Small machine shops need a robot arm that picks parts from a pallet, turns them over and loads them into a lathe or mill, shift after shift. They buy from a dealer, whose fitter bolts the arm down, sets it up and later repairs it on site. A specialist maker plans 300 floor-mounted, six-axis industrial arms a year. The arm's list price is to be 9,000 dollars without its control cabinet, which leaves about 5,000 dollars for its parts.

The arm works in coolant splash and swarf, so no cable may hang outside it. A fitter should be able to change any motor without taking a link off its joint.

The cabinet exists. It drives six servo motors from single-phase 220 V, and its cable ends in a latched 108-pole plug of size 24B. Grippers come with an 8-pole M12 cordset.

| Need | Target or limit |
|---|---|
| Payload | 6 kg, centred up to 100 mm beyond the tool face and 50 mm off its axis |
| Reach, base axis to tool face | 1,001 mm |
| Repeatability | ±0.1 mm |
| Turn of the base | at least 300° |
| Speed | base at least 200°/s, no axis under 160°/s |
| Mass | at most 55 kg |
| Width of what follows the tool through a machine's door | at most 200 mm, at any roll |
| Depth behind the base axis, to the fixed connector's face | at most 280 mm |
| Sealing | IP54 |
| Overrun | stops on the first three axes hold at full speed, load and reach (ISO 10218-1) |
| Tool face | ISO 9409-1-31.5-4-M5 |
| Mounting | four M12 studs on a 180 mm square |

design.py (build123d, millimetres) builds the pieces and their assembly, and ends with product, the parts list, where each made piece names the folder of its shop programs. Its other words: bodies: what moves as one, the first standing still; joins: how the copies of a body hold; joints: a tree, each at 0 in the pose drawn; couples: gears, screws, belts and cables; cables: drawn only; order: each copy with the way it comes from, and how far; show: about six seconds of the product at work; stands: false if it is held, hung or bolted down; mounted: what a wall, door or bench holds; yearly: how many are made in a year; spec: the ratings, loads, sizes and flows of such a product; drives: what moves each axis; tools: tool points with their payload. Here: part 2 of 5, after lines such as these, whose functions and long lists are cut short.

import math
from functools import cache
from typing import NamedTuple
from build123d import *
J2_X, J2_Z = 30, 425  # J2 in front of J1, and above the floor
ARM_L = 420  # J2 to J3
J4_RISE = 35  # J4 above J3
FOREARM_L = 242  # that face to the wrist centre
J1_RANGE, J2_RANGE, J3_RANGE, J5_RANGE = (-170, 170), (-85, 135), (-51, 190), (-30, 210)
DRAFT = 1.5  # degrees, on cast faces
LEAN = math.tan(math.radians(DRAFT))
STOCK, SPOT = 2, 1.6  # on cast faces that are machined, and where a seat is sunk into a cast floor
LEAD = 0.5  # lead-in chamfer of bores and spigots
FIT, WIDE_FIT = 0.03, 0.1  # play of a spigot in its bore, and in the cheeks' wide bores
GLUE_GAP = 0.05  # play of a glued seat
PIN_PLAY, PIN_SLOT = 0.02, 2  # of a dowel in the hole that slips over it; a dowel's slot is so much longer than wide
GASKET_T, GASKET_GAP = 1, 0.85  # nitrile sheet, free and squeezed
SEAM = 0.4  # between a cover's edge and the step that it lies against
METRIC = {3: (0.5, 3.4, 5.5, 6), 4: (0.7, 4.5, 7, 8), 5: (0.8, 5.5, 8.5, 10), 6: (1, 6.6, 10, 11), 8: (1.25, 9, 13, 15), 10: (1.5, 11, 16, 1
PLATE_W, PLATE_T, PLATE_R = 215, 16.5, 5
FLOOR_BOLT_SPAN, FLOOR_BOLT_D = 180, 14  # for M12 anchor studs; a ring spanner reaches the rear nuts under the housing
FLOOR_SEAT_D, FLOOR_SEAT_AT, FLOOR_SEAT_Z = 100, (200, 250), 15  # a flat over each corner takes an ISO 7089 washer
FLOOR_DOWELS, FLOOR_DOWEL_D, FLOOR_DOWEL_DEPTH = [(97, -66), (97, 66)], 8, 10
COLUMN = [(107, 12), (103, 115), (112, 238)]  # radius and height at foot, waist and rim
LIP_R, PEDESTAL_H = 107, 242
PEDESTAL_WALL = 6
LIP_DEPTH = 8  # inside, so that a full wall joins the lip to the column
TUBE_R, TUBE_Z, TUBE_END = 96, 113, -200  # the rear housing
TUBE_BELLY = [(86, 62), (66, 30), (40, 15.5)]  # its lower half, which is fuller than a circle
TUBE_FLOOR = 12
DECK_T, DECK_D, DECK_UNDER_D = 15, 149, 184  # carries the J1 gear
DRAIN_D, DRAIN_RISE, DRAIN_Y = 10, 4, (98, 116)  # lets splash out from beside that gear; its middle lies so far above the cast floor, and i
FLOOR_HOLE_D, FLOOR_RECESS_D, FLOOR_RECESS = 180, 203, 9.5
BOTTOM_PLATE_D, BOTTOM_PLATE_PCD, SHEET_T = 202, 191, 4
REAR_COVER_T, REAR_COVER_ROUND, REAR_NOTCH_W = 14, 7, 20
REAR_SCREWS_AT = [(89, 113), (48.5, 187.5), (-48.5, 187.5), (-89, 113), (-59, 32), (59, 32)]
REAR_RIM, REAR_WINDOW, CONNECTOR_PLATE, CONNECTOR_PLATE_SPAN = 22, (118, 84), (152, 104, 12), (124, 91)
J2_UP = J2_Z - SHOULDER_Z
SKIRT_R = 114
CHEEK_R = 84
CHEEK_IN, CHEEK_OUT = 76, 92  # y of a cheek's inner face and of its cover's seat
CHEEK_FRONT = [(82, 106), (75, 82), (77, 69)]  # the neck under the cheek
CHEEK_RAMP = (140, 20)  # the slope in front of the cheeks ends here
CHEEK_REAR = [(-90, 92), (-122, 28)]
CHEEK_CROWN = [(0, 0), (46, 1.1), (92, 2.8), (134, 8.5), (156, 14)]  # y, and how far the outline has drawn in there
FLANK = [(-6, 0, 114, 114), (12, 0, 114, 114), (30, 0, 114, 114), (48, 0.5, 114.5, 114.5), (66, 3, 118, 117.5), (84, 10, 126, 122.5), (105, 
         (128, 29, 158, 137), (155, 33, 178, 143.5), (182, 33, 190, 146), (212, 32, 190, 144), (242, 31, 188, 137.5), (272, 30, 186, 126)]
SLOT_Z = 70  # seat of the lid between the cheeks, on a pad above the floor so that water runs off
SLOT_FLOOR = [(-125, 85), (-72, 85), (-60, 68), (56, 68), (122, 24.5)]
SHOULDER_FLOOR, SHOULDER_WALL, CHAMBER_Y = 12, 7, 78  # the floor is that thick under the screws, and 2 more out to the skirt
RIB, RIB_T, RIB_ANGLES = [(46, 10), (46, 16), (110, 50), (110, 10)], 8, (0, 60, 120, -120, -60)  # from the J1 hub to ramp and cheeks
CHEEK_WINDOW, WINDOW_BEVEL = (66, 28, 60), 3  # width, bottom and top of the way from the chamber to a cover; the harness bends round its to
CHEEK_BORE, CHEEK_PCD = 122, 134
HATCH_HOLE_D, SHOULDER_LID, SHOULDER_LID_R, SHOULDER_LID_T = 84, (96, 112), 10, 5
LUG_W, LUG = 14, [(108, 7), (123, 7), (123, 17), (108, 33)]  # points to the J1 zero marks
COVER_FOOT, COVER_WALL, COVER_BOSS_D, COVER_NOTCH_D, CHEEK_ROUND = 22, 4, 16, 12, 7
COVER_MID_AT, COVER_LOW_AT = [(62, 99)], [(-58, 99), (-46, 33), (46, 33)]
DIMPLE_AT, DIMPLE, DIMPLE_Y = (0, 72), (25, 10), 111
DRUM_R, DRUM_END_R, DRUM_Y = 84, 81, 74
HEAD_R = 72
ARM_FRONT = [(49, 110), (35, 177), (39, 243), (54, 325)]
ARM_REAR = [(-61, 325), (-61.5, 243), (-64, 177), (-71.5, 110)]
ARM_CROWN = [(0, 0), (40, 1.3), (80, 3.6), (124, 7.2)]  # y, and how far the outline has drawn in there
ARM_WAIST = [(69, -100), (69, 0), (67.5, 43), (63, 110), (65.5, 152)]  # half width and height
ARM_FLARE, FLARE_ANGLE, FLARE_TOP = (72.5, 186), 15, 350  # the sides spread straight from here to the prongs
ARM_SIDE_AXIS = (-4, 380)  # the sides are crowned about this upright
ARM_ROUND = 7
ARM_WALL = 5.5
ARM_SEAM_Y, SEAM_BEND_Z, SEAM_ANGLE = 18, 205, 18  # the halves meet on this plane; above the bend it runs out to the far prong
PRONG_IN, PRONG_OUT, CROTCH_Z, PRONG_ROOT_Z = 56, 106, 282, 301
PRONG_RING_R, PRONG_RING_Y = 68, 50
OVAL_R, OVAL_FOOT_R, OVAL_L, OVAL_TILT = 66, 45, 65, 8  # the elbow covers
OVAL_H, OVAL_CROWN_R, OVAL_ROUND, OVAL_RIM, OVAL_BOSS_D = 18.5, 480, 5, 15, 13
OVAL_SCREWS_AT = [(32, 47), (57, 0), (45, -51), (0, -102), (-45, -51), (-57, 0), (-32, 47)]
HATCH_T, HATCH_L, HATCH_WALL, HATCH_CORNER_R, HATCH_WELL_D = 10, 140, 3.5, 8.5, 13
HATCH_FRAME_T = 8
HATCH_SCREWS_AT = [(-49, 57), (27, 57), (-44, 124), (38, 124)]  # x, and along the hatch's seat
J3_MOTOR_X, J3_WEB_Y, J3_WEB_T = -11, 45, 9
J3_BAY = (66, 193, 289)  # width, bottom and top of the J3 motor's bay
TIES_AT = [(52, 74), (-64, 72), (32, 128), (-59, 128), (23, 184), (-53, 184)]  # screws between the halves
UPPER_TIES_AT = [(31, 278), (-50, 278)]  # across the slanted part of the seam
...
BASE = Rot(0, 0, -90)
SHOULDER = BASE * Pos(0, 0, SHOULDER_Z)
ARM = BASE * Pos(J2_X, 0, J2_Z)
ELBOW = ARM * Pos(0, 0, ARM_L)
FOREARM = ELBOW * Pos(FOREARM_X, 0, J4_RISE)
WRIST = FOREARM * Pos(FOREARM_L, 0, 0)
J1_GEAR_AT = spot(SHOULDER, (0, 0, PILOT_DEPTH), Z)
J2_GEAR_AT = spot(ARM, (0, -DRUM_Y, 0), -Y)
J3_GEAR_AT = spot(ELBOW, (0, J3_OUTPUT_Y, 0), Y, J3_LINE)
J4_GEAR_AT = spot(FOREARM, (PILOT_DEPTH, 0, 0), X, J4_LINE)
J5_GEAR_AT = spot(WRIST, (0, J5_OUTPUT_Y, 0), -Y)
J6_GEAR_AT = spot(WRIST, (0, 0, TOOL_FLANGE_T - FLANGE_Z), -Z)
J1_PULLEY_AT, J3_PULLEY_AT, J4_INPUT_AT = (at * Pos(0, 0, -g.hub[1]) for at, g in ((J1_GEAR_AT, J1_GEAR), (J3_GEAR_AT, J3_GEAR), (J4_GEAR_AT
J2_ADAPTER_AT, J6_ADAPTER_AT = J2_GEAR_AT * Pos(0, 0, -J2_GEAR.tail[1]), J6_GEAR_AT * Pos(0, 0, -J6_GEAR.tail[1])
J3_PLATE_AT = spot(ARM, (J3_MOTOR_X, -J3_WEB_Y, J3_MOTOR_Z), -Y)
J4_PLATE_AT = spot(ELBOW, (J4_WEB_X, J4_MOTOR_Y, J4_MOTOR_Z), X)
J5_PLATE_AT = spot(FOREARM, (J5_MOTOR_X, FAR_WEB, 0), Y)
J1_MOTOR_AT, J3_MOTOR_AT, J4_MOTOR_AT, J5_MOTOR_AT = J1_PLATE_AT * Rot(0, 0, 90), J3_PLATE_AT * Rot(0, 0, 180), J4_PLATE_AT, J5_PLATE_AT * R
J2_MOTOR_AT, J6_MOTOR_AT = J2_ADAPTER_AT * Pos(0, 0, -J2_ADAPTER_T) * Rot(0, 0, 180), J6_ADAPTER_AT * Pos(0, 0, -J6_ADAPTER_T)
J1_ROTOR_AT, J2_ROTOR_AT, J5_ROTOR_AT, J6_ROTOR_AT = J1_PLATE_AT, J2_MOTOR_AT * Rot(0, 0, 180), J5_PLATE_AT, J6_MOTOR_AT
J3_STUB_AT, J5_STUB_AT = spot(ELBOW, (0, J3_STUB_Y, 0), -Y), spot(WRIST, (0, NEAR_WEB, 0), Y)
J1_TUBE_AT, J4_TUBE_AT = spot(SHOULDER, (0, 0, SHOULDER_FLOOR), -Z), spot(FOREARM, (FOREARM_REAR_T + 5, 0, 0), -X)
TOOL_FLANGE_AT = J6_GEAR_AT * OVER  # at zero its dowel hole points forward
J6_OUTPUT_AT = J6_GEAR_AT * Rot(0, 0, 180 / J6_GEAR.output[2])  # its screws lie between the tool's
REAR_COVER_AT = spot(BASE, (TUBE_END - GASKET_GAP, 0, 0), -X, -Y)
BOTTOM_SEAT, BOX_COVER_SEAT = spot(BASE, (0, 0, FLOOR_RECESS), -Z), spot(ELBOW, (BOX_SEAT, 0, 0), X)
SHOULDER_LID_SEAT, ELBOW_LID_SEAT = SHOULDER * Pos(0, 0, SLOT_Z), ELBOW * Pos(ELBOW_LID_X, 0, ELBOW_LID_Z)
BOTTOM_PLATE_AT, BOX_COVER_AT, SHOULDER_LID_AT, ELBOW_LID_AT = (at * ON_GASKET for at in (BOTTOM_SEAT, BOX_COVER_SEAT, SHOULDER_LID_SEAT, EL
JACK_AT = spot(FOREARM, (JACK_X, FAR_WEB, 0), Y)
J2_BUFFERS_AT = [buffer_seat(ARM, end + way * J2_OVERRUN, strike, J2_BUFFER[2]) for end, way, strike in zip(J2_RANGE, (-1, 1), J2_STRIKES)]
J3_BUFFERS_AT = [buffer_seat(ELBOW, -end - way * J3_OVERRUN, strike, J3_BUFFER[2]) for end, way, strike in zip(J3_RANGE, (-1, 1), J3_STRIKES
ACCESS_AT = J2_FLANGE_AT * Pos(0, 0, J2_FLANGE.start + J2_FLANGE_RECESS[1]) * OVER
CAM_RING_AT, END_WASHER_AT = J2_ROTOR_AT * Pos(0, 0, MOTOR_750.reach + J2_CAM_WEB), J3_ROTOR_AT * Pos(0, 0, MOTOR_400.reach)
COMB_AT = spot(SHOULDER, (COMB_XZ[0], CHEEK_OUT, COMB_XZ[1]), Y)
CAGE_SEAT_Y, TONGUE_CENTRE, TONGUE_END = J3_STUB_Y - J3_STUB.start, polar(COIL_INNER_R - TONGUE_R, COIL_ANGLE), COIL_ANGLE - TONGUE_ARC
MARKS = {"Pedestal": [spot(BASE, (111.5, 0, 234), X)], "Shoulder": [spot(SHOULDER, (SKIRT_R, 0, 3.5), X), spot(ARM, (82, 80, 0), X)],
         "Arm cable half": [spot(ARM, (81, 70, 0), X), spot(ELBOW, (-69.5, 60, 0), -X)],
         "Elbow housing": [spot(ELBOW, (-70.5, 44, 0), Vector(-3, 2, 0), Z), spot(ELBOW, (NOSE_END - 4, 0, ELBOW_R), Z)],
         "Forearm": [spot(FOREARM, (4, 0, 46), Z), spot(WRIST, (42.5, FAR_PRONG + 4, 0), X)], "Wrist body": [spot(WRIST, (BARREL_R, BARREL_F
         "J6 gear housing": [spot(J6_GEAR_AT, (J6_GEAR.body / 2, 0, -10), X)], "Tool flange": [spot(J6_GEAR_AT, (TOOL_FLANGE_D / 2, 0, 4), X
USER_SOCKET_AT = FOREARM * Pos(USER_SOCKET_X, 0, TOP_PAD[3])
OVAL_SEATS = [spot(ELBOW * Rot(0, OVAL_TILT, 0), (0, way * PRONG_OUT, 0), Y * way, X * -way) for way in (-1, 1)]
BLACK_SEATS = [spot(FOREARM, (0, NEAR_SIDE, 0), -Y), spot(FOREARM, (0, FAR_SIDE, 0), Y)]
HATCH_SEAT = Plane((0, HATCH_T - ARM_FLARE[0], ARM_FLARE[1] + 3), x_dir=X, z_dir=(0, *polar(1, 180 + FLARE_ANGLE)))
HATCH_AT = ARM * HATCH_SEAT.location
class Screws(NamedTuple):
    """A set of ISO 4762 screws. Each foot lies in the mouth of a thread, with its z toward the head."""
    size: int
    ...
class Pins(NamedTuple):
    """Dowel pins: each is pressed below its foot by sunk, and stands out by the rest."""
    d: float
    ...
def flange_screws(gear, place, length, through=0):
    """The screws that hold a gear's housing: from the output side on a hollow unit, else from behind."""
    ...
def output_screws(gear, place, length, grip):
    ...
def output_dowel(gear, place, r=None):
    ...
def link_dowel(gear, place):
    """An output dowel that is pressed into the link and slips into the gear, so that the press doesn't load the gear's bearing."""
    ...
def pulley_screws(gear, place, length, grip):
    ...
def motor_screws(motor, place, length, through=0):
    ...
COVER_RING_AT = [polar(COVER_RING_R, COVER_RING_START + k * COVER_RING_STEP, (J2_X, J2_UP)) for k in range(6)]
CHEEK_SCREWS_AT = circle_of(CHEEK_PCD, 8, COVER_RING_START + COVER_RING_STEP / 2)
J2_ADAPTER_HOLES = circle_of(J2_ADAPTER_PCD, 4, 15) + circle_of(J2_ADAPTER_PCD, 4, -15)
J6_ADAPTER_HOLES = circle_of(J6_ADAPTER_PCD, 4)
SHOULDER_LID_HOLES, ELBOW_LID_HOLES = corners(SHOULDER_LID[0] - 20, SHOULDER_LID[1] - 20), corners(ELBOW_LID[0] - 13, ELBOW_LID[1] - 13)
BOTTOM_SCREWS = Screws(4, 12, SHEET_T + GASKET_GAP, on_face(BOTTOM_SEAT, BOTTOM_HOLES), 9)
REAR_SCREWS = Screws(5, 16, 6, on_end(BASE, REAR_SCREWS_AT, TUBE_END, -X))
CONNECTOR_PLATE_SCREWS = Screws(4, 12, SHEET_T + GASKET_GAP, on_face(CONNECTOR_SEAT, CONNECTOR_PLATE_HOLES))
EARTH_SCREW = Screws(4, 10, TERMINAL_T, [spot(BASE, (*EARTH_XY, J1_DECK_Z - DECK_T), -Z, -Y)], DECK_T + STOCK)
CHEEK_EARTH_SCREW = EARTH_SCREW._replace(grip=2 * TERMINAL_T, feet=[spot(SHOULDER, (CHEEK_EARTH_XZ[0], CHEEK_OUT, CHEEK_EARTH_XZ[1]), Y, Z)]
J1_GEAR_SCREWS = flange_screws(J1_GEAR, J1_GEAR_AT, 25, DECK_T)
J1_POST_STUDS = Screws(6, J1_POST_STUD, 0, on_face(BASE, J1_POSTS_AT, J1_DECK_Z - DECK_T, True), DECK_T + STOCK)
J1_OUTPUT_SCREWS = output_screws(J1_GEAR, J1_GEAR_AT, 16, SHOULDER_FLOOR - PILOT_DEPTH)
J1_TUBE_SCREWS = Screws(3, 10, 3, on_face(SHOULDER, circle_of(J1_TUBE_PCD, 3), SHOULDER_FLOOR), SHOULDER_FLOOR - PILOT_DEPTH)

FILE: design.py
SHOULDER_LID_SCREWS = Screws(4, 14, SHOULDER_LID_T + GASKET_GAP, on_face(SHOULDER_LID_SEAT, SHOULDER_LID_HOLES), SHOULDER_WALL + 3)
J2_FLANGE_SCREWS = Screws(6, 20, CHEEK_FLANGE_T, on_side(ARM, CHEEK_SCREWS_AT, -CHEEK_OUT, -Y), CHEEK_T)
J2_STUB_SCREWS = Screws(5, 16, CHEEK_FLANGE_T, on_side(ARM, CHEEK_SCREWS_AT, CHEEK_OUT, Y), button=True)  # the harness slides over them
J2_OUTPUT_SCREWS = output_screws(J2_GEAR, J2_GEAR_AT, 25, CHEEK_REACH + CHEEK_FLANGE_T - J2_FLANGE_RECESS[1])
COVER_SCREWS = {way: [Screws(4, length, grip, on_side(SHOULDER, points, way * CHEEK_OUT, Y * way))
                      for points, length, grip in ((COVER_RING_AT, 40, 32.5), (COVER_MID_AT, 25, 17.5), (COVER_LOW_AT, 12, 4.5))] for way in (-1, 1)}
J2_GEAR_SCREWS = flange_screws(J2_GEAR, J2_GEAR_AT, 25, J2_WEB_T + SPOT)
J2_ADAPTER_SCREWS = Screws(5, 20, J2_ADAPTER_T, on_face(J2_ADAPTER_AT, J2_ADAPTER_HOLES, over=True))
J2_MOTOR_SCREWS = motor_screws(MOTOR_750, J2_MOTOR_AT, 16)
J2_CAM_SCREW = Screws(5, 12, J2_CAM_WEB + CAM_RING[2], [J2_ROTOR_AT * Pos(0, 0, MOTOR_750.reach)])
ACCESS_THREAD = Screws(*ACCESS_PLUG, ACCESS_RING[2], [ACCESS_AT], J2_FLANGE.outside[-1][1] - J2_FLANGE.start - J2_FLANGE_RECESS[1])
COMB_SCREWS = Screws(4, 12, COMB_LUG_T, on_face(COMB_AT, circle_of(COMB_SPAN, 2)), button=True)
BRIDGE_SCREWS = Screws(3, 10, 4.5, on_side(ARM, mirrored([BRIDGE_SCREW_XZ], Axis.Y), GUIDE_LEG_Y, Y))
GUIDE_SCREWS = Screws(4, 16, 8, on_side(ARM, circle_of(2 * GUIDE_SCREW_R, 2), J2_MOTOR_Y, Y))
TIE_SCREWS = Screws(6, 50, 38, on_side(ARM, TIES_AT, ARM_SEAM_Y, Y))
UPPER_TIE_Y = ARM_SEAM_Y + (UPPER_TIES_AT[0][1] - SEAM_BEND_Z) * math.tan(math.radians(SEAM_ANGLE))
UPPER_TIE_SCREWS = TIE_SCREWS._replace(feet=on_side(ARM, UPPER_TIES_AT, UPPER_TIE_Y, Y))
# blanking screws: in the near shoulder cover's dimple, and in the far prong's boss
DIMPLE_SCREW = Screws(5, 8, 0, on_side(SHOULDER, [DIMPLE_AT], -DIMPLE_Y, -Y), COVER_WALL)
PRONG_SCREW = Screws(5, 8, 0, on_side(ARM, [PRONG_BOSS_AT], PRONG_IN, -Y), ARM_WALL)
J3_GEAR_SCREWS = flange_screws(J3_GEAR, J3_GEAR_AT, 20)
J3_PULLEY_SCREWS = pulley_screws(J3_GEAR, J3_PULLEY_AT, 14, -J3_PULLEY.start)
J3_MOTOR_SCREWS = motor_screws(MOTOR_400, J3_MOTOR_AT, 12, J3_PLATE_T)
J3_END_SCREW = Screws(4, 10, END_WASHER[2], [END_WASHER_AT], button=True)
J3_PLATE_SCREWS = Screws(4, 14, J3_PLATE_T, on_face(J3_PLATE_AT, J3_SLOTS_AT), J3_WEB_T)
J3_STUB_SCREWS = Screws(4, 12, -J3_STUB.start, on_face(J3_STUB_AT, circle_of(J3_STUB_PCD, 6), over=True), J3_STUB_Y - PRONG_IN)
CAGE_SCREWS = Screws(4, 6, COIL_WALL, on_side(ELBOW, circle_of(CAGE_PCD, 2, 90), CAGE_SEAT_Y, Y), -J3_STUB.start)
REEL_SCREWS = Screws(4, 10, REEL_FOOT[1], on_side(ELBOW, REEL_SCREWS_AT, J3_WALL_Y, Y), J3_WALL_Y - J3_OUTPUT_Y)
OVAL_SCREWS = [Screws(4, 16, 8, on_face(seat, OVAL_SCREWS_AT)) for seat in OVAL_SEATS]
HATCH_SCREWS = Screws(4, 12, 4.5, on_face(HATCH_AT, HATCH_SCREWS_AT), HATCH_FRAME_T)
UPPER_HATCH_SCREWS = HATCH_SCREWS._replace(feet=HATCH_SCREWS.feet[2:])
J3_OUTPUT_SCREWS = output_screws(J3_GEAR, J3_GEAR_AT, 14, J3_WALL_Y - J3_OUTPUT_Y)
J4_GEAR_SCREWS = flange_screws(J4_GEAR, J4_GEAR_AT, 14)
J4_INPUT_SCREWS = pulley_screws(J4_GEAR, J4_INPUT_AT, 10, 4)
J4_MOTOR_SCREWS = motor_screws(MOTOR_100, J4_MOTOR_AT, 10, SMALL_PLATE_T)
J4_PLATE_SCREWS = Screws(4, 12, SMALL_PLATE_T, on_face(J4_PLATE_AT, J4_SLOTS_AT), 8)
BOX_SCREWS = Screws(3, 10, 3.5, on_face(BOX_COVER_SEAT, BOX_SCREWS_AT))
ELBOW_LID_SCREWS = Screws(4, 12, 4.5, on_face(ELBOW_LID_SEAT, ELBOW_LID_HOLES), 9)
EYEBOLT_THREAD = Screws(8, 13, 0, on_face(ELBOW_LID_AT, [EYEBOLT_XY], ELBOW_LID_T))
J4_OUTPUT_SCREWS = output_screws(J4_GEAR, J4_GEAR_AT, 12, FOREARM_REAR_T - PILOT_DEPTH)
J5_GEAR_SCREWS = flange_screws(J5_GEAR, J5_GEAR_AT, 14, FAR_WEB - FAR_PRONG)
J5_MOTOR_SCREWS = motor_screws(MOTOR_100, J5_MOTOR_AT, 10, SMALL_PLATE_T)
J5_PLATE_SCREWS = Screws(4, 12, SMALL_PLATE_T, on_face(J5_PLATE_AT, J5_SLOTS_AT), FAR_WEB - FAR_PRONG)
JACK_BLOCK_SCREWS = Screws(3, 14, JACK_BLOCK[2], on_face(JACK_AT, [(0, JACK_SCREWS_Z), (0, -JACK_SCREWS_Z)]), FAR_WEB - FAR_PRONG)
J5_STUB_SCREWS = Screws(3, 10, -J5_STUB.start, on_face(J5_STUB_AT, circle_of(J5_STUB_PCD, 4, 45), over=True), NEAR_PRONG - NEAR_WEB)
J5_STOP_SCREW = Screws(6, 12, 0, on_side(WRIST, [(-J5_STOP_R, 0)], NEAR_WEB, -Y), NEAR_PRONG - NEAR_WEB)
BLACK_SCREWS = [Screws(3, 12, 6, on_face(seat, BLACK_SCREWS_AT)) for seat in BLACK_SEATS]
USER_THREAD = Screws(SOCKET_THREAD, SOCKET_TAIL, 0, [USER_SOCKET_AT], USER_SOCKET_BOSS[2])

J5_OUTPUT_SCREWS = output_screws(J5_GEAR, J5_GEAR_AT, 12, J5_OUTPUT_Y - J5_WALL_Y)
J6_GEAR_SCREWS = Screws(3, 12, J6_GEAR.flange[2] - J6_GEAR.flange[1] - J6_SINK, on_face(J6_GEAR_AT, circle_of(*J6_GEAR.bolts[:2], J6_GEAR.bolts[3]), -J6_GEAR.flange[2]))
J6_ADAPTER_SCREWS = Screws(3, 14, J6_ADAPTER_T, on_face(J6_ADAPTER_AT, J6_ADAPTER_HOLES, over=True))
J6_MOTOR_SCREWS = motor_screws(MOTOR_100, J6_MOTOR_AT, 12, J6_ADAPTER_T)
J6_CAM_SCREW = Screws(3, 10, J6_CAM_WEB, [J6_ROTOR_AT * Pos(0, 0, MOTOR_100.reach)])
TOOL_FLANGE_SCREWS = output_screws(J6_GEAR, J6_OUTPUT_AT, 8, 3.5)  # their heads end below the pilot
TOOL_THREADS = Screws(5, 7, 0, on_face(TOOL_FLANGE_AT, circle_of(ISO_PCD, 4, 45), -TOOL_FLANGE_T, True), TOOL_FLANGE_T)
CLIP_GRIP = 2 * CLIP_T
# a clip's place is under its screw; the bundle runs along its y, on its -x side
BASE_CLIP_AT = spot(BASE, (*BASE_CLIP_XY, FLOOR_RECESS - GASKET_GAP), Z, -Y)
ELBOW_CLIP_AT = spot(ELBOW, CLIP_BOSS_AT, Z, -Y) * Rot(0, 0, -ELBOW_CLIP_TURN)
TUBE_CLIP_AT = spot(FOREARM, (TUBE_CLIP_XZ[0], BRACKET_Y, TUBE_CLIP_XZ[1]), -Y, -Z)
PRONG_CLIP_AT = spot(ARM, (PRONG_CLIP_XZ[0], J3_STUB_Y, PRONG_CLIP_XZ[1]), Y) * Rot(0, 0, -PRONG_CLIP_TURN)
FOREARM_CLIP_AT = spot(FOREARM, (FOREARM_CLIP_XZ[0], NEAR_WEB, FOREARM_CLIP_XZ[1]), -Y, Z)
BASE_CLIP_SCREW = Screws(4, 6, CLIP_GRIP, [BASE_CLIP_AT], SHEET_T)
ELBOW_CLIP_SCREW = Screws(4, 10, CLIP_GRIP, [ELBOW_CLIP_AT], CLIP_BOSS[1])
TUBE_CLIP_SCREW = Screws(4, 10, CLIP_GRIP, [TUBE_CLIP_AT], BRACKET_T)
PRONG_CLIP_SCREW = Screws(4, 8, CLIP_GRIP, [PRONG_CLIP_AT], J3_STUB_Y - PRONG_IN)
FOREARM_CLIP_SCREW = Screws(4, 8, CLIP_GRIP, [FOREARM_CLIP_AT], NEAR_PRONG - NEAR_WEB)
J1_DOWEL, J3_DOWEL = link_dowel(J1_GEAR, J1_GEAR_AT), link_dowel(J3_GEAR, J3_GEAR_AT)
J4_DOWEL, J5_DOWEL = link_dowel(J4_GEAR, J4_GEAR_AT), link_dowel(J5_GEAR, J5_GEAR_AT)
J2_DOWEL = output_dowel(J2_GEAR, J2_GEAR_AT, 33.5)  # outside the circle of its eight M10; pressed into the gear while its cup is still empty
J6_DOWEL = link_dowel(J6_GEAR, J6_OUTPUT_AT * Rot(0, 0, 45))
TIE_DOWELS = Pins(6, 16, 9, on_side(ARM, TIE_DOWELS_AT, ARM_SEAM_Y, Y))
LOWER_TIE_DOWEL, UPPER_TIE_DOWEL = (TIE_DOWELS._replace(feet=[foot]) for foot in TIE_DOWELS.feet)  # the cable half has a hole for one and a slot for the other
CHEEK_DOWEL = Pins(6, 16, 10, on_side(ARM, [polar(CHEEK_PCD / 2, CHEEK_DOWEL_ANGLE)], -CHEEK_OUT, -Y))  # keys the J2 output flange
J3_BUFFER_PINS = Pins(6, 16, 9, J3_BUFFERS_AT)
J3_PIN_HOLES = (24, J3_BUFFER_PINS.sunk + 1.5)  # the lower buffer's runs right through its saddle, and is drilled from behind


# ================================================================ sketches and outer forms
def side(y):
    """The plane at y on which a sketch has the link's x and z."""
    return Plane((0, y, 0), x_dir=(1, 0, 0), z_dir=(0, -1, 0))


def across(x):
    """The plane at x on which a sketch has the link's y and z."""
    return Plane.YZ.offset(x)


def level(z):
    return Plane.XY.offset(z)


def discs(d, *centres):
    with BuildSketch() as sketch:
        with Locations(*(centres or [(0, 0)])):
            Circle(d / 2)
    return sketch.sketch


def patch(u0, u1, v0, v1, r=0):
    """A rectangle between these bounds, with corners of radius r."""
    with BuildSketch() as sketch:
        with Locations(((u0 + u1) / 2, (v0 + v1) / 2)):
            RectangleRounded(abs(u1 - u0), abs(v1 - v0), r) if r else Rectangle(abs(u1 - u0), abs(v1 - v0))
    return sketch.sketch


def centred(u, v, r=0):
    return patch(-u / 2, u / 2, -v / 2, v / 2, r)


def polygon(points, r=0):
    with BuildSketch() as sketch:
        with BuildLine():
            Polyline(*points, close=True)
        make_face()
        if r:
            fillet(sketch.vertices(), r)
    return sketch.sketch


def along_x(sketch, x0, x1, mode=Mode.ADD):
    return extrude(across(x0) * sketch, x1 - x0, dir=(1, 0, 0), mode=mode)


def along_y(sketch, y0, y1, mode=Mode.ADD):
    return extrude(side(y0) * sketch, y1 - y0, dir=(0, 1, 0), mode=mode)


def along_z(sketch, z0, z1, mode=Mode.ADD):
    return extrude(level(z0) * sketch, z1 - z0, dir=(0, 0, 1), mode=mode)


def seen_from(frame, places):
    back = frame.inverse()
    return [back * place for place in places]


def revolved(*sections, less=()):
    """Sections in r and z, swung about z."""
    with BuildPart() as body:
        with BuildSketch(Plane.XZ):
            add(sections)
            for section in less:
                add(section, mode=SUB)
        revolve(axis=Axis.Z)
    return body.part


def rings(*rows):
    """Sections of rings: rows of inner diameter, outer diameter, from z, to z."""
    return [patch(d0 / 2, d1 / 2, z0, z1) for d0, d1, z0, z1 in rows]


def stepped_holes(frame, *patterns):
    """Each pattern is its places, and rows of diameter, from z, to z; frame is where the piece lies."""
    forms = [(places, revolved(*rings(*[(0, *row) for row in rows]))) for places, rows in patterns]
    add([place * form for places, form in forms for place in seen_from(frame, places)], mode=SUB)


def holes(frame, places, d, depth, above=0):
    """Holes that run down from these places, and begin so far above them."""
    stepped_holes(frame, (places, [(d, -depth, above)]))


def tapped(frame, *sets):
    stepped_holes(frame, *[(s.feet, [(s.size, -s.thread, 0.1), (s.size - s.pitch, -s.drilled, 0)]) for s in sets])


def cleared(frame, *sets, sunk=0, wide=0):
    """Clearance holes; sunk is the height of the counterbores over the heads' seats, wide their diameter if it isn't the usual."""
    stepped_holes(frame, *[(s.seats, [(METRIC[s.size][1], -s.grip - 0.1, 0.1), *[(wide or METRIC[s.size][3], 0, sunk)] * (sunk > 0)]) for s in sets])


def reamed(frame, pins, through=0):
    """The holes in which these pins stand free: blind, or through a wall so thick."""
    holes(frame, [foot * OVER for foot in pins.feet], pins.d + PIN_PLAY, through or pins.room, 0.1)


def gripped(frame, pins, through=0):
    """The H7 holes into which these m6 pins are pressed: blind, or through a wall so thick."""
    holes(frame, pins.feet, pins.d, through or pins.sunk + 1.5, 0.1)


def dowel_slot(d, at, toward):
    """A slot for a dowel. It points at the pilot or dowel that centres the piece, so that their distance needn't match."""
    run = Vector(*toward) - Vector(*at)
    with BuildSketch() as sketch:
        with Locations(at):
            SlotCenterToCenter(PIN_SLOT, d + PIN_PLAY, rotation=math.degrees(math.atan2(run.Y, run.X)))
    return sketch.sketch


def marked(frame, name):
    holes(frame, MARKS[name], MARK_D, MARK_DEPTH, STOCK)


def seat(frame, place, d, depth, above=STOCK):
    """A bore with a lead-in, down from a place."""
    r = d / 2
    form = revolved(polygon([(0, -depth), (r, -depth), (r, -LEAD), (r + LEAD, 0), (r + LEAD, above), (0, above)]))
    add(seen_from(frame, [place])[0] * form, mode=SUB)


def shared(faces, others):
    """The edges in which two sets of faces meet."""
    return [edge for edge in faces.edges() if edge in others.edges()]


def crowned(outline, rows, wall=0, mid=0, ruled=False):
    """A body whose side outline is fullest on the parting plane and draws in toward both sides."""
    with BuildPart() as body:
        for way in (1, -1):
            loft([side(mid + way * y) * outline(inset + wall) for y, inset in rows], ruled=ruled)
    return body.part


def tube_outline(inset=0):
    """Section of the pedestal's rear housing."""
    r = TUBE_R - inset
    belly = [(y * r / TUBE_R, TUBE_Z + (z - TUBE_Z) * r / TUBE_R) for y, z in TUBE_BELLY]
    with BuildSketch() as sketch:
        with BuildLine():
            ThreePointArc((-r, TUBE_Z), (0, TUBE_Z + r), (r, TUBE_Z))
            Spline((r, TUBE_Z), *belly, (0, TUBE_FLOOR + inset), *[(-y, z) for y, z in belly[::-1]], (-r, TUBE_Z), tangents=((0, -1), (0, 1)), tangent_scalars=(1, 1))
        make_face()
    return sketch.sketch


def column(wall, bottom, top):
    """The waisted column, or the room inside it."""
    foot, waist, rim = [(r - wall, z) for r, z in COLUMN]
    with BuildPart() as body:
        with BuildSketch(Plane.XZ):
            with BuildLine():
                ThreePointArc(foot, waist, rim)
                Polyline(rim, (LIP_R - wall, rim[1] + 2), (LIP_R - wall, PEDESTAL_H + 2 * STOCK), (0, PEDESTAL_H + 2 * STOCK), (0, foot[1]), foot)
            make_face()
        revolve(axis=Axis.Z)
        along_z(discs(BIG), bottom, top, KEEP)
    return body.part


@cache
def pedestal_form():
    half = PLATE_W / 2
    with BuildPart() as form:
        add(crowned(lambda inset: patch(inset - half, half - inset, -2 * STOCK - 3, PLATE_T - inset), [(0, -2), (half, 0)]))
        fillet(form.edges().filter_by(Axis.Z).filter_by(lambda e: abs(e.center().Y) > 1), PLATE_R)
        add(column(0, 0, BIG))
        along_x(tube_outline(), TUBE_END - 3 * STOCK, 0)
    return form.part


def cheek_outline(inset=0):
    centre, r = (J2_X, J2_UP), CHEEK_R - inset
    front = [(x - inset, z) for x, z in CHEEK_FRONT]
    rear = [(x + inset, z) for x, z in CHEEK_REAR]
    ramp = (CHEEK_RAMP[0] - inset, CHEEK_RAMP[1] - inset)
    fall = Vector(*ramp) - Vector(*front[-1])
    with BuildSketch() as sketch:
        with BuildLine():
            CenterArc(centre, r, -28, 190)
            Spline(polar(r, -28, centre), *front, tangents=(polar(1, -118), fall.normalized() + Vector(0, -0.6)))
            Polyline(front[-1], ramp, (ramp[0], -20), (rear[1][0] - 12, -20))
            Spline((rear[1][0] - 12, -20), *rear[::-1], polar(r, 162, centre))
        make_face()
    return sketch.sketch


@cache
def shoulder_form(wall=0):
    """Shoulder and both its covers as one body: the cheeks' outline, cut to the flanks."""
    with BuildPart() as form:
        for z, x, a, b in FLANK:
            with BuildSketch(level(z)):
                with Locations((x, 0)):
                    Ellipse(a - wall, b - wall)
        loft()
        add(crowned(cheek_outline, CHEEK_CROWN, wall), mode=KEEP)
        if not wall:
            flank = form.faces().sort_by(SortBy.AREA)[-1]
            fillet([e for e in shared(flank, form.faces() - [flank]) if e.center().Z > 0], CHEEK_ROUND)
    return form.part


def slot_outline(drop=0):
    """What is open between the cheeks."""
    floor = [(x, z - drop) for x, z in SLOT_FLOOR]
    return polygon([*floor, (floor[-1][0], BIG), (floor[0][0], BIG)])


def arm_outline(inset=0):
    drum, head, elbow = DRUM_R - inset, HEAD_R - inset, (0, ARM_L)
    with BuildSketch() as sketch:
        with BuildLine():
            CenterArc((0, 0), drum, 174, 206)
            Spline(polar(drum, 20), *[(x - inset, z) for x, z in ARM_FRONT], polar(head, -10, elbow), tangents=(polar(1, 110), polar(1, 80)))
            CenterArc(elbow, head, -10, 198)
            Spline(polar(head, 188, elbow), *[(x + inset, z) for x, z in ARM_REAR], polar(drum, 174), tangents=(polar(1, 278), polar(1, 264)))
        make_face()
    return sketch.sketch


def beside_arm(wall):
    """All that lies beyond the arm's far side: its front view, swung about an upright far off."""
    x, reach = ARM_SIDE_AXIS
    (y0, z0), slope = ARM_FLARE, math.tan(math.radians(FLARE_ANGLE))
    y0, y1 = y0 - wall, y0 - wall + slope * (FLARE_TOP - z0)
    with BuildPart() as air:
        with BuildSketch(across(x)):
            with BuildLine():
                Spline(*[(y - wall, z) for y, z in ARM_WAIST], (y0, z0), tangents=((0, 1), (slope, 1)))
                Polyline((y0, z0), (y1, FLARE_TOP), (y1, BIG), (BIG / 3, BIG), (BIG / 3, ARM_WAIST[0][1]), (ARM_WAIST[0][0] - wall, ARM_WAIST[0][1]))
            make_face()
        revolve(axis=Axis((x, -reach, 0), (0, 0, 1)))
    return air.part


@cache
def arm_form(wall=0):
    """Both halves of the upper arm, before the fork is opened."""
    with BuildPart() as form:
        add(crowned(arm_outline, ARM_CROWN, wall))
        add([beside_arm(wall), beside_arm(wall).mirror(Plane.XZ)], mode=SUB)
        if not wall:
            crowns = form.faces().filter_by(GeomType.BSPLINE)
            fillet(shared(crowns, form.faces() - crowns), ARM_ROUND)
    return form.part


def fork_outline(wall=0):
    """The opening between the prongs, seen from the front."""
    y = PRONG_IN + wall
    with BuildSketch() as sketch:
        with BuildLine():
            ThreePointArc((-y, PRONG_ROOT_Z - wall / 2), (0, CROTCH_Z - wall), (y, PRONG_ROOT_Z - wall / 2))
            Polyline((y, PRONG_ROOT_Z - wall / 2), (y, BIG), (-y, BIG), (-y, PRONG_ROOT_Z - wall / 2))
        make_face()
        fillet(sketch.vertices().sort_by(Axis.Y)[:2], 6 + wall)
    return sketch.sketch


def oval(inset=0):
    """Outline of an elbow cover, about J3."""
    head, foot = OVAL_R - inset, OVAL_FOOT_R - inset
    lean = math.degrees(math.asin((OVAL_R - OVAL_FOOT_R) / OVAL_L))
    with BuildSketch() as sketch:
        with BuildLine():
            top = CenterArc((0, 0), head, -lean, 180 + 2 * lean)
            bottom = CenterArc((0, -OVAL_L), foot, 180 + lean, 180 - 2 * lean)
            Line(top @ 1, bottom @ 0)
            Line(bottom @ 1, top @ 0)
        make_face()
    return sketch.sketch


def on_prong(sketch):
    """A sketch of the elbow cover as it lies on the arm."""
    return Pos(0, ARM_L) * Rot(0, 0, -OVAL_TILT) * sketch


def hatch_zone(gap=0):
    """The part of the near side that the belt hatch takes; it is notched round the elbow cover."""
    foot = on_prong(Pos(0, -OVAL_L) * discs(1)).center()
    notch = HATCH_SEAT.to_local_coords(Vector(foot.X, -PRONG_OUT, foot.Y))
    with BuildSketch() as sketch:
        add(patch(-BIG / 4, BIG / 4, gap, HATCH_L - gap))
        add(discs(2 * (OVAL_FOOT_R + 1 + gap), (notch.X, notch.Y)), mode=SUB)
        fillet(sketch.vertices(), HATCH_CORNER_R - gap)
    return sketch.sketch


def elbow_outline(inset=0, fall=0):
    r, under, bottom = ELBOW_R - inset - fall, J4_RISE - NOSE_HALF + inset, ELBOW_BOTTOM + inset
    front, tip = BOX_FRONT - inset, NOSE_END + 4 * STOCK
    (x0, z0), (x1, _) = ELBOW_HEEL
    with BuildSketch() as sketch:
        with BuildLine():
            CenterArc((0, 0), r, 90, 102)
            Polyline(polar(r, 192), (x0 + inset, z0 + inset / 2), (x1 + inset / 2, bottom), (front, bottom), (front, BOX_TOP - 6 + inset),
                     (NOSE_ROOT - inset / 2, under), (tip, under), (tip, r), (0, r))
        make_face()
    return sketch.sketch


@cache
def elbow_form(wall=0):
    flat, fall = ELBOW_BEVEL
    rows = [(0, 0, 0), (flat, flat * LEAN, 0), (ELBOW_Y - wall, ELBOW_Y * LEAN, fall - wall / 2)]
    with BuildPart() as form:
        for way in (1, -1):
            loft([side(way * y) * elbow_outline(inset + wall, drop) for y, inset, drop in rows], ruled=True)
        wide, slim = ELBOW_Y - wall, NOSE_HALF - wall
        for way in (1, -1):  # the nose narrows to the forearm's width
            along_z(polygon([(BOX_FRONT, way * (wide + 0.2)), (NOSE_END + 10, way * (slim - 0.2)), (NOSE_END + 10, way * BIG), (BOX_FRONT, way * BIG)]), -BIG, BIG, SUB)
    return form.part


def forearm_outline(share, inset=0):
    """Side outline of the forearm; share is 0 in the middle and 1 at the covers' seats."""
    top = [(x, mid + share * (edge - mid) - inset) for x, mid, edge in FOREARM_ROWS]
    bottom = [(x, -z) for x, z in top]
    with BuildSketch() as sketch:
        with BuildLine():
            Spline(*top, tangents=((1, 0.06), (1, 0)))
            ThreePointArc(top[-1], (FOREARM_L + top[-1][1], 0), bottom[-1])
            Spline(*bottom[::-1], tangents=((-1, 0), (-1, 0.06)))
            Line(bottom[0], top[0])
        make_face()
    return sketch.sketch


@cache
def forearm_form(wall=0):
    half = (FAR_SIDE - NEAR_SIDE) / 2
    with BuildPart() as form:
        for way in (1, -1):
            loft([side(FOREARM_MID + way * half * f) * forearm_outline(0.65 * f + 0.35 * f * f, wall) for f in (0, 0.55, 1.1)])
        near, far, neck = NEAR_SIDE - STOCK + wall, FAR_SIDE + STOCK - wall, NOSE_HALF - wall
        along_z(polygon([(-20, -neck), (3, -neck), (NECK_L, near), (BIG, near), (BIG, far), (NECK_L, far), (3, neck), (-20, neck)]), -BIG, BIG, KEEP)
    return form.part


def black_outline(inset=0):
    with BuildSketch() as sketch:
        add(forearm_outline(1, inset))
        add(patch(BLACK_START + inset, BIG, -BIG, BIG), mode=KEEP)
        fillet(sketch.vertices().sort_by(Axis.X)[:2], max(BLACK_ROUND - inset, 2))
    return sketch.sketch


def drawn_both_ways(sketch, reach):
    """A sketch across x, run out to both sides with draft."""
    with BuildPart() as body:
        extrude(across(0) * sketch, reach, both=True, taper=DRAFT)
    return body.part


@cache
def dome_form(wall=0):
    half = BLOCK_HALF + 0.5 - wall
    with BuildSketch() as arch:
        add(patch(-half, half, -2 * DOME_H, DOME_H - wall))
        fillet(arch.vertices().group_by(Axis.Y)[-1], DOME_R - wall)
    with BuildPart() as dome:
        add(drawn_both_ways(arch.sketch, BLOCK_HALF - wall))
        ends = dome.faces().filter_by(Axis.X)
        fillet([e for e in ends.edges() if e.center().Z > -DOME_H], DOME_ROUND - wall)
    return dome.part


@cache
def wrist_form():
    half = BLOCK_HALF + 0.5
    with BuildPart() as block:
        add(drawn_both_ways(patch(-half, half, BLOCK_BOTTOM - STOCK - 1, -4), BLOCK_HALF))
        fillet(block.edges().filter_by(Axis.Z).filter_by(lambda e: abs(e.center().X) > 1), BLOCK_ROUND)
    with BuildPart() as form:
        add(dome_form())
        split(bisect_by=level(2))
        add(block.part)
        along_y(discs(2 * BARREL_R), BARREL_NEAR - STOCK - 1.5, BARREL_FAR + STOCK + 1.5)
    return form.part


# ================================================================ castings: each is its outer form less its cored room, then machined
ALL = patch(-BIG, BIG, -BIG, BIG)
J2_CENTRE, J3_CENTRE, J4_CENTRE, J5_CENTRE = (J2_X, J2_UP), (0, ARM_L), (0, J4_RISE), (FOREARM_L, 0)
REAR_BOSS_D = 15


def j1_flank(way):
    """Where the dog's nose lies against the pedestal's lug."""
    start, end, width = J1_FLANK
    return Rot(0, 0, way * (180 - J1_RANGE[1] - J1_OVERRUN)) * patch(start, end, -way * DOG_NOSE[0] / 2, way * width, 5)


def pedestal_room():
    under = J1_DECK_Z - DECK_T - STOCK
    with BuildPart() as room:
        add(column(PEDESTAL_WALL, PLATE_T, under))
        along_x(tube_outline(PEDESTAL_WALL), TUBE_END - 4 * STOCK, 0)
        along_x(discs(REAR_BOSS_D, *REAR_SCREWS_AT), TUBE_END - 5 * STOCK, TUBE_END + 20, SUB)
        along_z(discs(J1_GEAR.tail[0] - 2 * STOCK), under - 1, J1_DECK_Z + 5)
        add(column(PEDESTAL_WALL, J1_DECK_Z + STOCK, PEDESTAL_H - LIP_DEPTH))
        along_z(discs(2 * (LIP_R - PEDESTAL_WALL)), J1_DECK_Z + STOCK, BIG)
        along_z(polygon(J1_LUG), J1_DECK_Z, J1_LUG_TOP, SUB)
        along_z(patch(*J1_LAND), J1_DECK_Z, J1_LAND_Z + STOCK, SUB)
        along_z(discs(FLOOR_HOLE_D), -4 * STOCK, PLATE_T + 1)
    return room.part


def make_pedestal():
    with BuildPart() as pedestal:
        add(pedestal_form())
        along_z(patch(TUBE_END, BIG, -BIG, BIG), 0, PEDESTAL_H, KEEP)
        add(pedestal_room(), mode=SUB)
        along_z(discs(DECK_D), J1_DECK_Z, J1_DECK_Z + STOCK + 1, SUB)
        along_z(discs(DECK_UNDER_D), J1_DECK_Z - DECK_T - STOCK - 1, J1_DECK_Z - DECK_T, SUB)
        seat(BASE, BASE * Pos(0, 0, J1_DECK_Z), J1_GEAR.tail[0] + FIT, DECK_T + 1)
        along_z(discs(FLOOR_RECESS_D), 0, FLOOR_RECESS, SUB)
        along_z(discs(FLOOR_BOLT_D, *corners(FLOOR_BOLT_SPAN, FLOOR_BOLT_SPAN)), 0, PLATE_T + STOCK, SUB)
        along_z(discs(FLOOR_SEAT_D, *corners(*FLOOR_SEAT_AT)), FLOOR_SEAT_Z, PLATE_T + 2 * STOCK, SUB)
        along_z(discs(FLOOR_DOWEL_D, *FLOOR_DOWELS), 0, FLOOR_DOWEL_DEPTH, SUB)
        along_y(discs(DRAIN_D, (0, J1_DECK_Z + STOCK + DRAIN_RISE)), *DRAIN_Y, SUB)
        for way in (1, -1):
            along_z(j1_flank(way), J1_LAND_Z, J1_LUG_TOP, SUB)
        marked(BASE, "Pedestal")
        tapped(BASE, J1_GEAR_SCREWS, J1_POST_STUDS, EARTH_SCREW, BOTTOM_SCREWS, REAR_SCREWS)
    return pedestal.part


def rear_cover_form():
    with BuildPart() as form:
        loft([level(z) * tube_outline(z * LEAN) for z in (-STOCK, REAR_COVER_T)], ruled=True)
        fillet(form.faces().sort_by(Axis.Z)[-1].edges(), REAR_COVER_ROUND)
    return form.part


def rear_cover_room():
    with BuildPart() as room:
        along_z(tube_outline(REAR_RIM), -2 * STOCK, REAR_COVER_T - 6)
        along_z(Pos(0, TUBE_Z) * centred(*REAR_WINDOW, 8), 0, REAR_COVER_T + STOCK)
    return room.part


def rear_notches():
    """From beyond the rim to each screw."""
    return [(polar(REAR_NOTCH_W, math.degrees(math.atan2(z - TUBE_Z, y)), (y, z)), (y, z)) for y, z in REAR_SCREWS_AT]


def make_rear_cover():
    with BuildPart() as cover:
        add(rear_cover_form())
        split(bisect_by=Plane.XY)
        add(rear_cover_room(), mode=SUB)
        with BuildSketch(level(REAR_SCREWS.grip - GASKET_GAP)):
            for outside, screw in rear_notches():
                SlotCenterPoint(outside, screw, REAR_NOTCH_W)
        extrude(amount=REAR_COVER_T, mode=SUB)
        cleared(REAR_COVER_AT, REAR_SCREWS)
        tapped(REAR_COVER_AT, CONNECTOR_PLATE_SCREWS)
    return cover.part


def cheek_window(rise=0):
    width, bottom, top = CHEEK_WINDOW
    return patch(-width / 2 - rise, width / 2, bottom, top + rise, 6)


def shoulder_blank():
    """The shoulder's outside as it is cast, before the slot is opened."""
    with BuildPart() as blank:
        add(shoulder_form())
        for way in (1, -1):
            y, z = way * (CHEEK_OUT + STOCK), COVER_FOOT + STOCK
            along_x(polygon([(y, z), (y + way * BIG, z - BIG * LEAN), (y + way * BIG, BIG), (y, BIG)]), -BIG, BIG, SUB)
        for way in (1, -1):
            extrude(side(0) * polygon(LUG), LUG_W / 2, dir=Y * way, taper=2 * DRAFT)
    return blank.part


def dog_track(inward, outward, end, r=0):
    """A band to each side of the J1 dog's path. It ends square to each buffer, so far past that buffer's middle, with corners of radius r."""
    with BuildSketch() as sketch:
        Circle(DOG_R + outward)
        Circle(DOG_R - inward, mode=SUB)
        for way in (1, -1):
            add(Rot(0, 0, -way * J1_BUFFER_TURN) * patch(-BIG, BIG, way * end, way * BIG), mode=SUB)
        add(patch(0, BIG, -BIG, BIG), mode=SUB)
        if r:
            fillet(sketch.vertices(), r)
    return sketch.sketch


def dog_pocket(inset=0):
    """Under the shoulder: the room of the J1 dog and its buffers."""
    half = DOG_W / 2 + DOG_PLAY - inset
    return dog_track(half, half, J1_BUFFER[1] / 2 - inset, J1_BUFFER_R)


def lid_pad(grow=0):
    return centred(SHOULDER_LID[0] + 2 * grow, SHOULDER_LID[1] + 2 * grow, SHOULDER_LID_R + grow)

def j2_buffer_outline(grow=0):
    return centred(J2_BUFFER[0] + 2 * grow, J2_BUFFER[1] + 2 * grow, J2_BUFFER_R + grow)


def j2_buffer_plane(k, height):
    """So far above the seat of the rear (0) or the front (1) J2 buffer."""
    return Plane(seen_from(SHOULDER, J2_BUFFERS_AT)[k]).offset(height)


def shoulder_room():
    roof = SLOT_Z - SHOULDER_WALL - 1
    with BuildPart() as slot:
        along_y(slot_outline(), -CHEEK_IN, CHEEK_IN)
        along_z(lid_pad(), roof, SLOT_Z + STOCK, SUB)
        # the rear J2 buffer stands on a hollow plinth, the front one in a well that leaves it room to bulge
        extrude(j2_buffer_plane(0, J2_BUFFER_SEAT) * j2_buffer_outline(J2_BUFFER_WALL / 2), -2 * J2_BUFFER[2], mode=SUB)
        extrude(j2_buffer_plane(1, J2_BUFFER_SEAT) * j2_buffer_outline(J2_BUFFER_BULGE), J2_BUFFER[2])
    with BuildPart() as rib:
        along_y(polygon(RIB), -RIB_T / 2, RIB_T / 2)
    with BuildPart() as room:
        along_z(discs(2 * (SKIRT_R - SHOULDER_WALL)), SHOULDER_FLOOR + STOCK, roof)
        along_y(cheek_outline(SHOULDER_WALL + 2), -CHAMBER_Y, CHAMBER_Y, KEEP)
        along_y(slot_outline(SHOULDER_WALL + 1), -BIG, BIG, SUB)
        extrude(j2_buffer_plane(0, -J2_BUFFER_WALL) * j2_buffer_outline(-J2_BUFFER_WALL / 2), -1.5 * J2_BUFFER[2])
        extrude(j2_buffer_plane(1, -J2_BUFFER_WALL) * j2_buffer_outline(J2_BUFFER_WALL), J2_BUFFER[2], mode=SUB)
        add([Rot(0, 0, angle) * rib.part for angle in RIB_ANGLES], mode=SUB)
        dog_boss = dog_track(DOG_W / 2 + SHOULDER_WALL, SKIRT_R - DOG_R, J1_BUFFER[1] / 2 + SHOULDER_WALL, J1_BUFFER_R + SHOULDER_WALL)
        along_z(dog_boss, 0, DOG_H + SHOULDER_WALL, SUB)
        along_z(dog_pocket(STOCK), -4 * STOCK, DOG_H - STOCK)
        along_y(cheek_window(), -CHEEK_OUT - 2 * STOCK, CHEEK_OUT - WINDOW_BEVEL)
        loft([side(CHEEK_OUT - WINDOW_BEVEL + rise) * cheek_window(rise) for rise in (0, WINDOW_BEVEL + 2 * STOCK)], ruled=True)
        along_z(discs(HATCH_HOLE_D), roof - 3, SLOT_Z + 2 * STOCK)
        along_z(discs(J1_TUBE_D - 2 * STOCK), -4 * STOCK, roof)
        add(slot.part)
        along_y(discs(CHEEK_BORE - 2 * STOCK, J2_CENTRE), -CHEEK_OUT - 2 * STOCK, CHEEK_OUT + 2 * STOCK)
    return room.part


def make_shoulder():
    with BuildPart() as shoulder:
        add(shoulder_blank())
        split(bisect_by=Plane.XY)
        add(shoulder_room(), mode=SUB)
        for way in (1, -1):
            along_y(patch(-BIG, BIG, COVER_FOOT, BIG), way * CHEEK_OUT, way * BIG, SUB)
            seat(SHOULDER, spot(ARM, (0, way * CHEEK_OUT, 0), Y * way), CHEEK_BORE, CHEEK_T + 1)
        along_z(lid_pad(1), SLOT_Z, SLOT_Z + STOCK + 1, SUB)
        along_z(discs(HATCH_HOLE_D - 2), SHOULDER_FLOOR, SHOULDER_FLOOR + STOCK + 1, SUB)
        seat(SHOULDER, SHOULDER * OVER, J1_GEAR.output[0] + FIT, PILOT_DEPTH)
        seat(SHOULDER, J1_TUBE_AT * OVER, J1_TUBE_D, SHOULDER_FLOOR)
        cleared(SHOULDER, J1_OUTPUT_SCREWS)
        gripped(SHOULDER, J1_DOWEL, SHOULDER_FLOOR)
        along_z(dog_pocket(), 0, DOG_H, SUB)
        for k in range(len(J2_BUFFERS_AT)):
            extrude(j2_buffer_plane(k, 0) * j2_buffer_outline(GLUE_GAP), J2_BUFFER[2], mode=SUB)
        gripped(SHOULDER, CHEEK_DOWEL)
        marked(SHOULDER, "Shoulder")
        tapped(SHOULDER, J1_TUBE_SCREWS, SHOULDER_LID_SCREWS, J2_FLANGE_SCREWS, J2_STUB_SCREWS, CHEEK_EARTH_SCREW, COMB_SCREWS, *COVER_SCREWS[1], *COVER_SCREWS[-1])
    return shoulder.part


def dimple(wall=0):
    a, b = DIMPLE
    with BuildPart() as hollow:
        for y, grow in ((DIMPLE_Y - wall, wall), (DIMPLE_Y + 24, wall + 17)):
            with BuildSketch(side(-y)):
                with Locations(DIMPLE_AT):
                    Ellipse(a + grow, b + grow / 2)
        loft()
    return hollow.part


def cover_bosses():
    """The bosses of a shoulder cover's screws, each run out to the wall."""
    outward = [(p, math.degrees(math.atan2(p[1] - J2_UP, p[0] - J2_X))) for p in COVER_RING_AT]
    outward += [((x, z), -90 if z < SLOT_Z else 0 if x > 0 else 180) for x, z in COVER_MID_AT + COVER_LOW_AT]
    with BuildSketch() as sketch:
        for point, angle in outward:
            SlotCenterPoint(polar(COVER_BOSS_D, angle, point), point, COVER_BOSS_D)
    return sketch.sketch


def shoulder_cover_form(foot=COVER_FOOT + SEAM):
    with BuildPart() as form:
        add(shoulder_form())
        along_y(patch(-BIG, BIG, foot, BIG), STOCK - CHEEK_OUT - GASKET_GAP, -BIG, KEEP)
        add(dimple(), mode=SUB)
    return form.part


def shoulder_cover_room():
    with BuildPart() as room:
        add(shoulder_form(COVER_WALL))
        along_y(patch(-BIG, BIG, COVER_FOOT + SEAM + COVER_WALL, BIG), 2 * STOCK - CHEEK_OUT, -BIG, KEEP)
        add(dimple(COVER_WALL), mode=SUB)
        along_y(cover_bosses(), 0, -BIG, SUB)
    return room.part


@cache
def shoulder_cover():
    with BuildPart() as cover:
        add(shoulder_cover_form())
        add(shoulder_cover_room(), mode=SUB)
        along_y(ALL, 0, -CHEEK_OUT - GASKET_GAP, SUB)
        cleared(SHOULDER, *COVER_SCREWS[-1], sunk=25, wide=COVER_NOTCH_D)
    return cover.part


def make_near_shoulder_cover():
    with BuildPart() as cover:
        add(shoulder_cover())
        tapped(SHOULDER, DIMPLE_SCREW)
    return cover.part


def make_far_shoulder_cover():
    with BuildPart() as cover:
        add(shoulder_cover())
        mirror(about=Plane.XZ, mode=Mode.REPLACE)
    return cover.part


SEAM_END = polar(103, 90 - SEAM_ANGLE, (ARM_SEAM_Y, SEAM_BEND_Z))  # y and z, just above the crotch


def near_of_seam(shift=0):
    """The drive half's side of the seam, seen from the front."""
    y, (end_y, end_z) = ARM_SEAM_Y + shift, SEAM_END
    return polygon([(-BIG, -BIG), (y, -BIG), (y, SEAM_BEND_Z), (end_y + shift, end_z), (0, end_z), (0, BIG), (-BIG, BIG)])


def j3_bay(inset=0):
    width, bottom, top = J3_BAY
    return patch(J3_MOTOR_X - width / 2 + inset, J3_MOTOR_X + width / 2 - inset, bottom + inset, top - inset, 7.5 - inset)


def j3_window():
    half = MOTOR_400.frame / 2
    return patch(J3_MOTOR_X - half - 1.5, J3_MOTOR_X + half + 1.5, J3_MOTOR_Z - half - 3, J3_MOTOR_Z + half + 3, 6)


def bulkhead():
    """Across the drive half, between the two places that land on the J2 buffers."""
    rear, front = (Vector(x, z) for (x, _, z), _ in J2_STRIKES)
    with BuildSketch() as sketch:
        SlotCenterPoint((rear + front) / 2, front, BULKHEAD_T)
    return sketch.sketch


@cache
def j3_saddle():
    """Behind the fork: the seats of the two J3 buffers."""
    with BuildPart() as saddle:
        for place, ((before, beyond), foot, span) in zip(seen_from(ELBOW, J3_BUFFERS_AT), J3_SADDLES):
            ends = [tuple((place * Pos(u, 0, 0)).position)[::2] for u in (-before, beyond)]
            along_y(Pos(*J3_CENTRE) * polygon([*ends, *foot]), *span)
    return saddle.part


@cache
def arm_blank():
    """The outside of both halves as they are cast, before the fork is opened."""
    with BuildPart() as blank:
        add(arm_form())
        for way in (1, -1):
            extrude(side(way * (DRUM_Y + STOCK)) * discs(2 * DRUM_END_R - 1), 24, dir=Y * -way, taper=-DRAFT)
            extrude(side(way * (PRONG_OUT + STOCK)) * on_prong(Pos(0, -OVAL_L) * discs(2 * OVAL_FOOT_R - 1)), 12, dir=Y * -way, taper=-DRAFT)
        along_y(ALL, -PRONG_OUT - STOCK, PRONG_OUT + STOCK, KEEP)
        add(j3_saddle())
    return blank.part


@cache
def arm_room():
    oval_bosses = on_prong(discs(12, *OVAL_SCREWS_AT))
    web = J2_SEAT_Y - J2_WEB_T - SPOT
    shoulder_y = DRUM_Y - J2_BEARING[2]
    with BuildPart() as fork:
        along_x(fork_outline(), -BIG / 4, BIG / 4)
        along_y(discs(2 * PRONG_RING_R, J3_CENTRE), -PRONG_IN - 1, -PRONG_RING_Y, SUB)
        along_y(discs(2 * J3_BOSS_R, J3_CENTRE), -PRONG_IN, J3_SEAT_Y + STOCK, SUB)
        add(j3_saddle(), mode=SUB)
        along_y(discs(PRONG_BOSS_D, PRONG_BOSS_AT), PRONG_IN - PRONG_BOSS_H, PRONG_IN + 1, SUB)
    with BuildPart() as room:
        add(arm_form(ARM_WALL))
        along_y(ALL, ARM_WALL - PRONG_OUT, PRONG_OUT - ARM_WALL, KEEP)
        along_x(fork_outline(ARM_WALL), -BIG / 4, BIG / 4, SUB)
        # the drum: the J2 gear's web and the bearing's ring
        along_y(discs(2 * DRUM_END_R + 4), -BIG, J2_SEAT_Y + STOCK, SUB)
        along_y(discs(2 * DRUM_END_R + 4), shoulder_y - 6, BIG, SUB)
        along_y(discs(J2_POCKET_D), -DRUM_Y - 2 * STOCK, web)
        along_y(discs(J2_GEAR.body - 2 * STOCK), web - 1, 0)
        along_y(discs(J2_BEARING[1] - 10), 0, shoulder_y + STOCK + 1)
        along_y(discs(J2_BEARING[1] - 2 * STOCK), shoulder_y + STOCK, DRUM_Y + 2 * STOCK)
        # bosses that join the halves
        along_y(discs(TIE_BOSS_D, *TIES_AT), 0, BIG, SUB)
        along_y(discs(TIE_BOSS_D, *UPPER_TIES_AT), ARM_SEAM_Y + 4, BIG, SUB)
        along_y(discs(TIE_BOSS_D - 2, *TIE_DOWELS_AT), 3, 2 * ARM_SEAM_Y - 3, SUB)
        along_y(bulkhead(), -BIG, ARM_SEAM_Y - 3, SUB)
        # the J3 motor's web, and the frame under the belt hatch
        along_y(patch(-BIG, BIG, J3_BAY[1] - 10, J3_BAY[2] + 8), -J3_WEB_Y - STOCK, J3_WEB_T - J3_WEB_Y, SUB)
        along_y(patch(-BIG, BIG, J3_BAY[1] - 10, J3_BAY[1] + 30), -BIG, -J3_WEB_Y - 1, SUB)
        extrude(HATCH_SEAT.offset(-HATCH_FRAME_T) * patch(-BIG, BIG, 20, HATCH_L + 5), BIG / 10, mode=SUB)
        along_y(j3_bay(), -PRONG_OUT - STOCK, -J3_WEB_Y - STOCK)
        along_y(j3_window(), -J3_WEB_Y - 5, -20)
        # the prongs
        along_y(discs(J3_STUB.outside[0][0] + 8, J3_CENTRE), PRONG_IN, J3_STUB_Y + STOCK, SUB)
        along_y(discs(CLIP_W + 2, PRONG_CLIP_XZ, PRONG_EARTH_XZ), PRONG_IN, J3_STUB_Y + STOCK, SUB)
        for way in (1, -1):
            along_y(oval_bosses, way * (PRONG_OUT - 14), way * BIG, SUB)
            along_y(on_prong(oval(OVAL_RIM)), way * (PRONG_OUT - 10), way * (PRONG_OUT + 2 * STOCK))
        along_y(discs(J3_GEAR.tail[0] - 2 * STOCK, J3_CENTRE), -PRONG_IN - 10, 0)
        along_y(discs(J3_STUB_BORE - 2 * STOCK, J3_CENTRE), 0, J3_STUB_Y + 10)
        add(fork.part)
    return room.part


@cache
def arm_casting():
    with BuildPart() as arm:
        add(arm_blank())
        add(arm_room(), mode=SUB)
        along_y(ALL, -PRONG_OUT, PRONG_OUT, KEEP)
        for way in (1, -1):
            along_y(discs(2 * DRUM_END_R + 4), way * DRUM_Y, way * BIG, SUB)
    return arm.part


def make_arm_drive_half():
    with BuildPart() as half:
        add(arm_casting())
        along_x(near_of_seam(), -BIG, BIG, KEEP)
        along_y(discs(J2_GEAR.flange[0] + 3), J2_SEAT_Y, J2_SEAT_Y + STOCK + 1, SUB)
        seat(ARM, spot(ARM, (0, J2_SEAT_Y, 0), Y), J2_GEAR.body + FIT, J2_WEB_T + 2)
        along_y(discs(2 * J3_BOSS_R + 2, J3_CENTRE), J3_SEAT_Y, 0, SUB)
        seat(ARM, spot(ELBOW, (0, J3_SEAT_Y, 0), Y), J3_GEAR.tail[0] + FIT, PRONG_IN + ARM_WALL + J3_SEAT_Y + 1)
        along_y(j3_bay(1), -J3_WEB_Y - STOCK - 1, -J3_WEB_Y, SUB)
        extrude(HATCH_SEAT * hatch_zone(), BIG / 10, mode=SUB)
        for foot, depth in zip(J3_BUFFER_PINS.feet, J3_PIN_HOLES):
            holes(ARM, [foot], J3_BUFFER_PINS.d, depth, 0.1)
        gripped(ARM, TIE_DOWELS)
        holes(ARM, UPPER_TIE_SCREWS.feet, UPPER_TIE_SCREWS.size, 0, STOCK)
        tapped(ARM, J2_GEAR_SCREWS, TIE_SCREWS, UPPER_TIE_SCREWS, J3_GEAR_SCREWS, J3_PLATE_SCREWS, OVAL_SCREWS[0], HATCH_SCREWS)
    return half.part


def tie_dowel_slot():
    lower, upper = TIE_DOWELS_AT
    return dowel_slot(TIE_DOWELS.d, upper, lower)
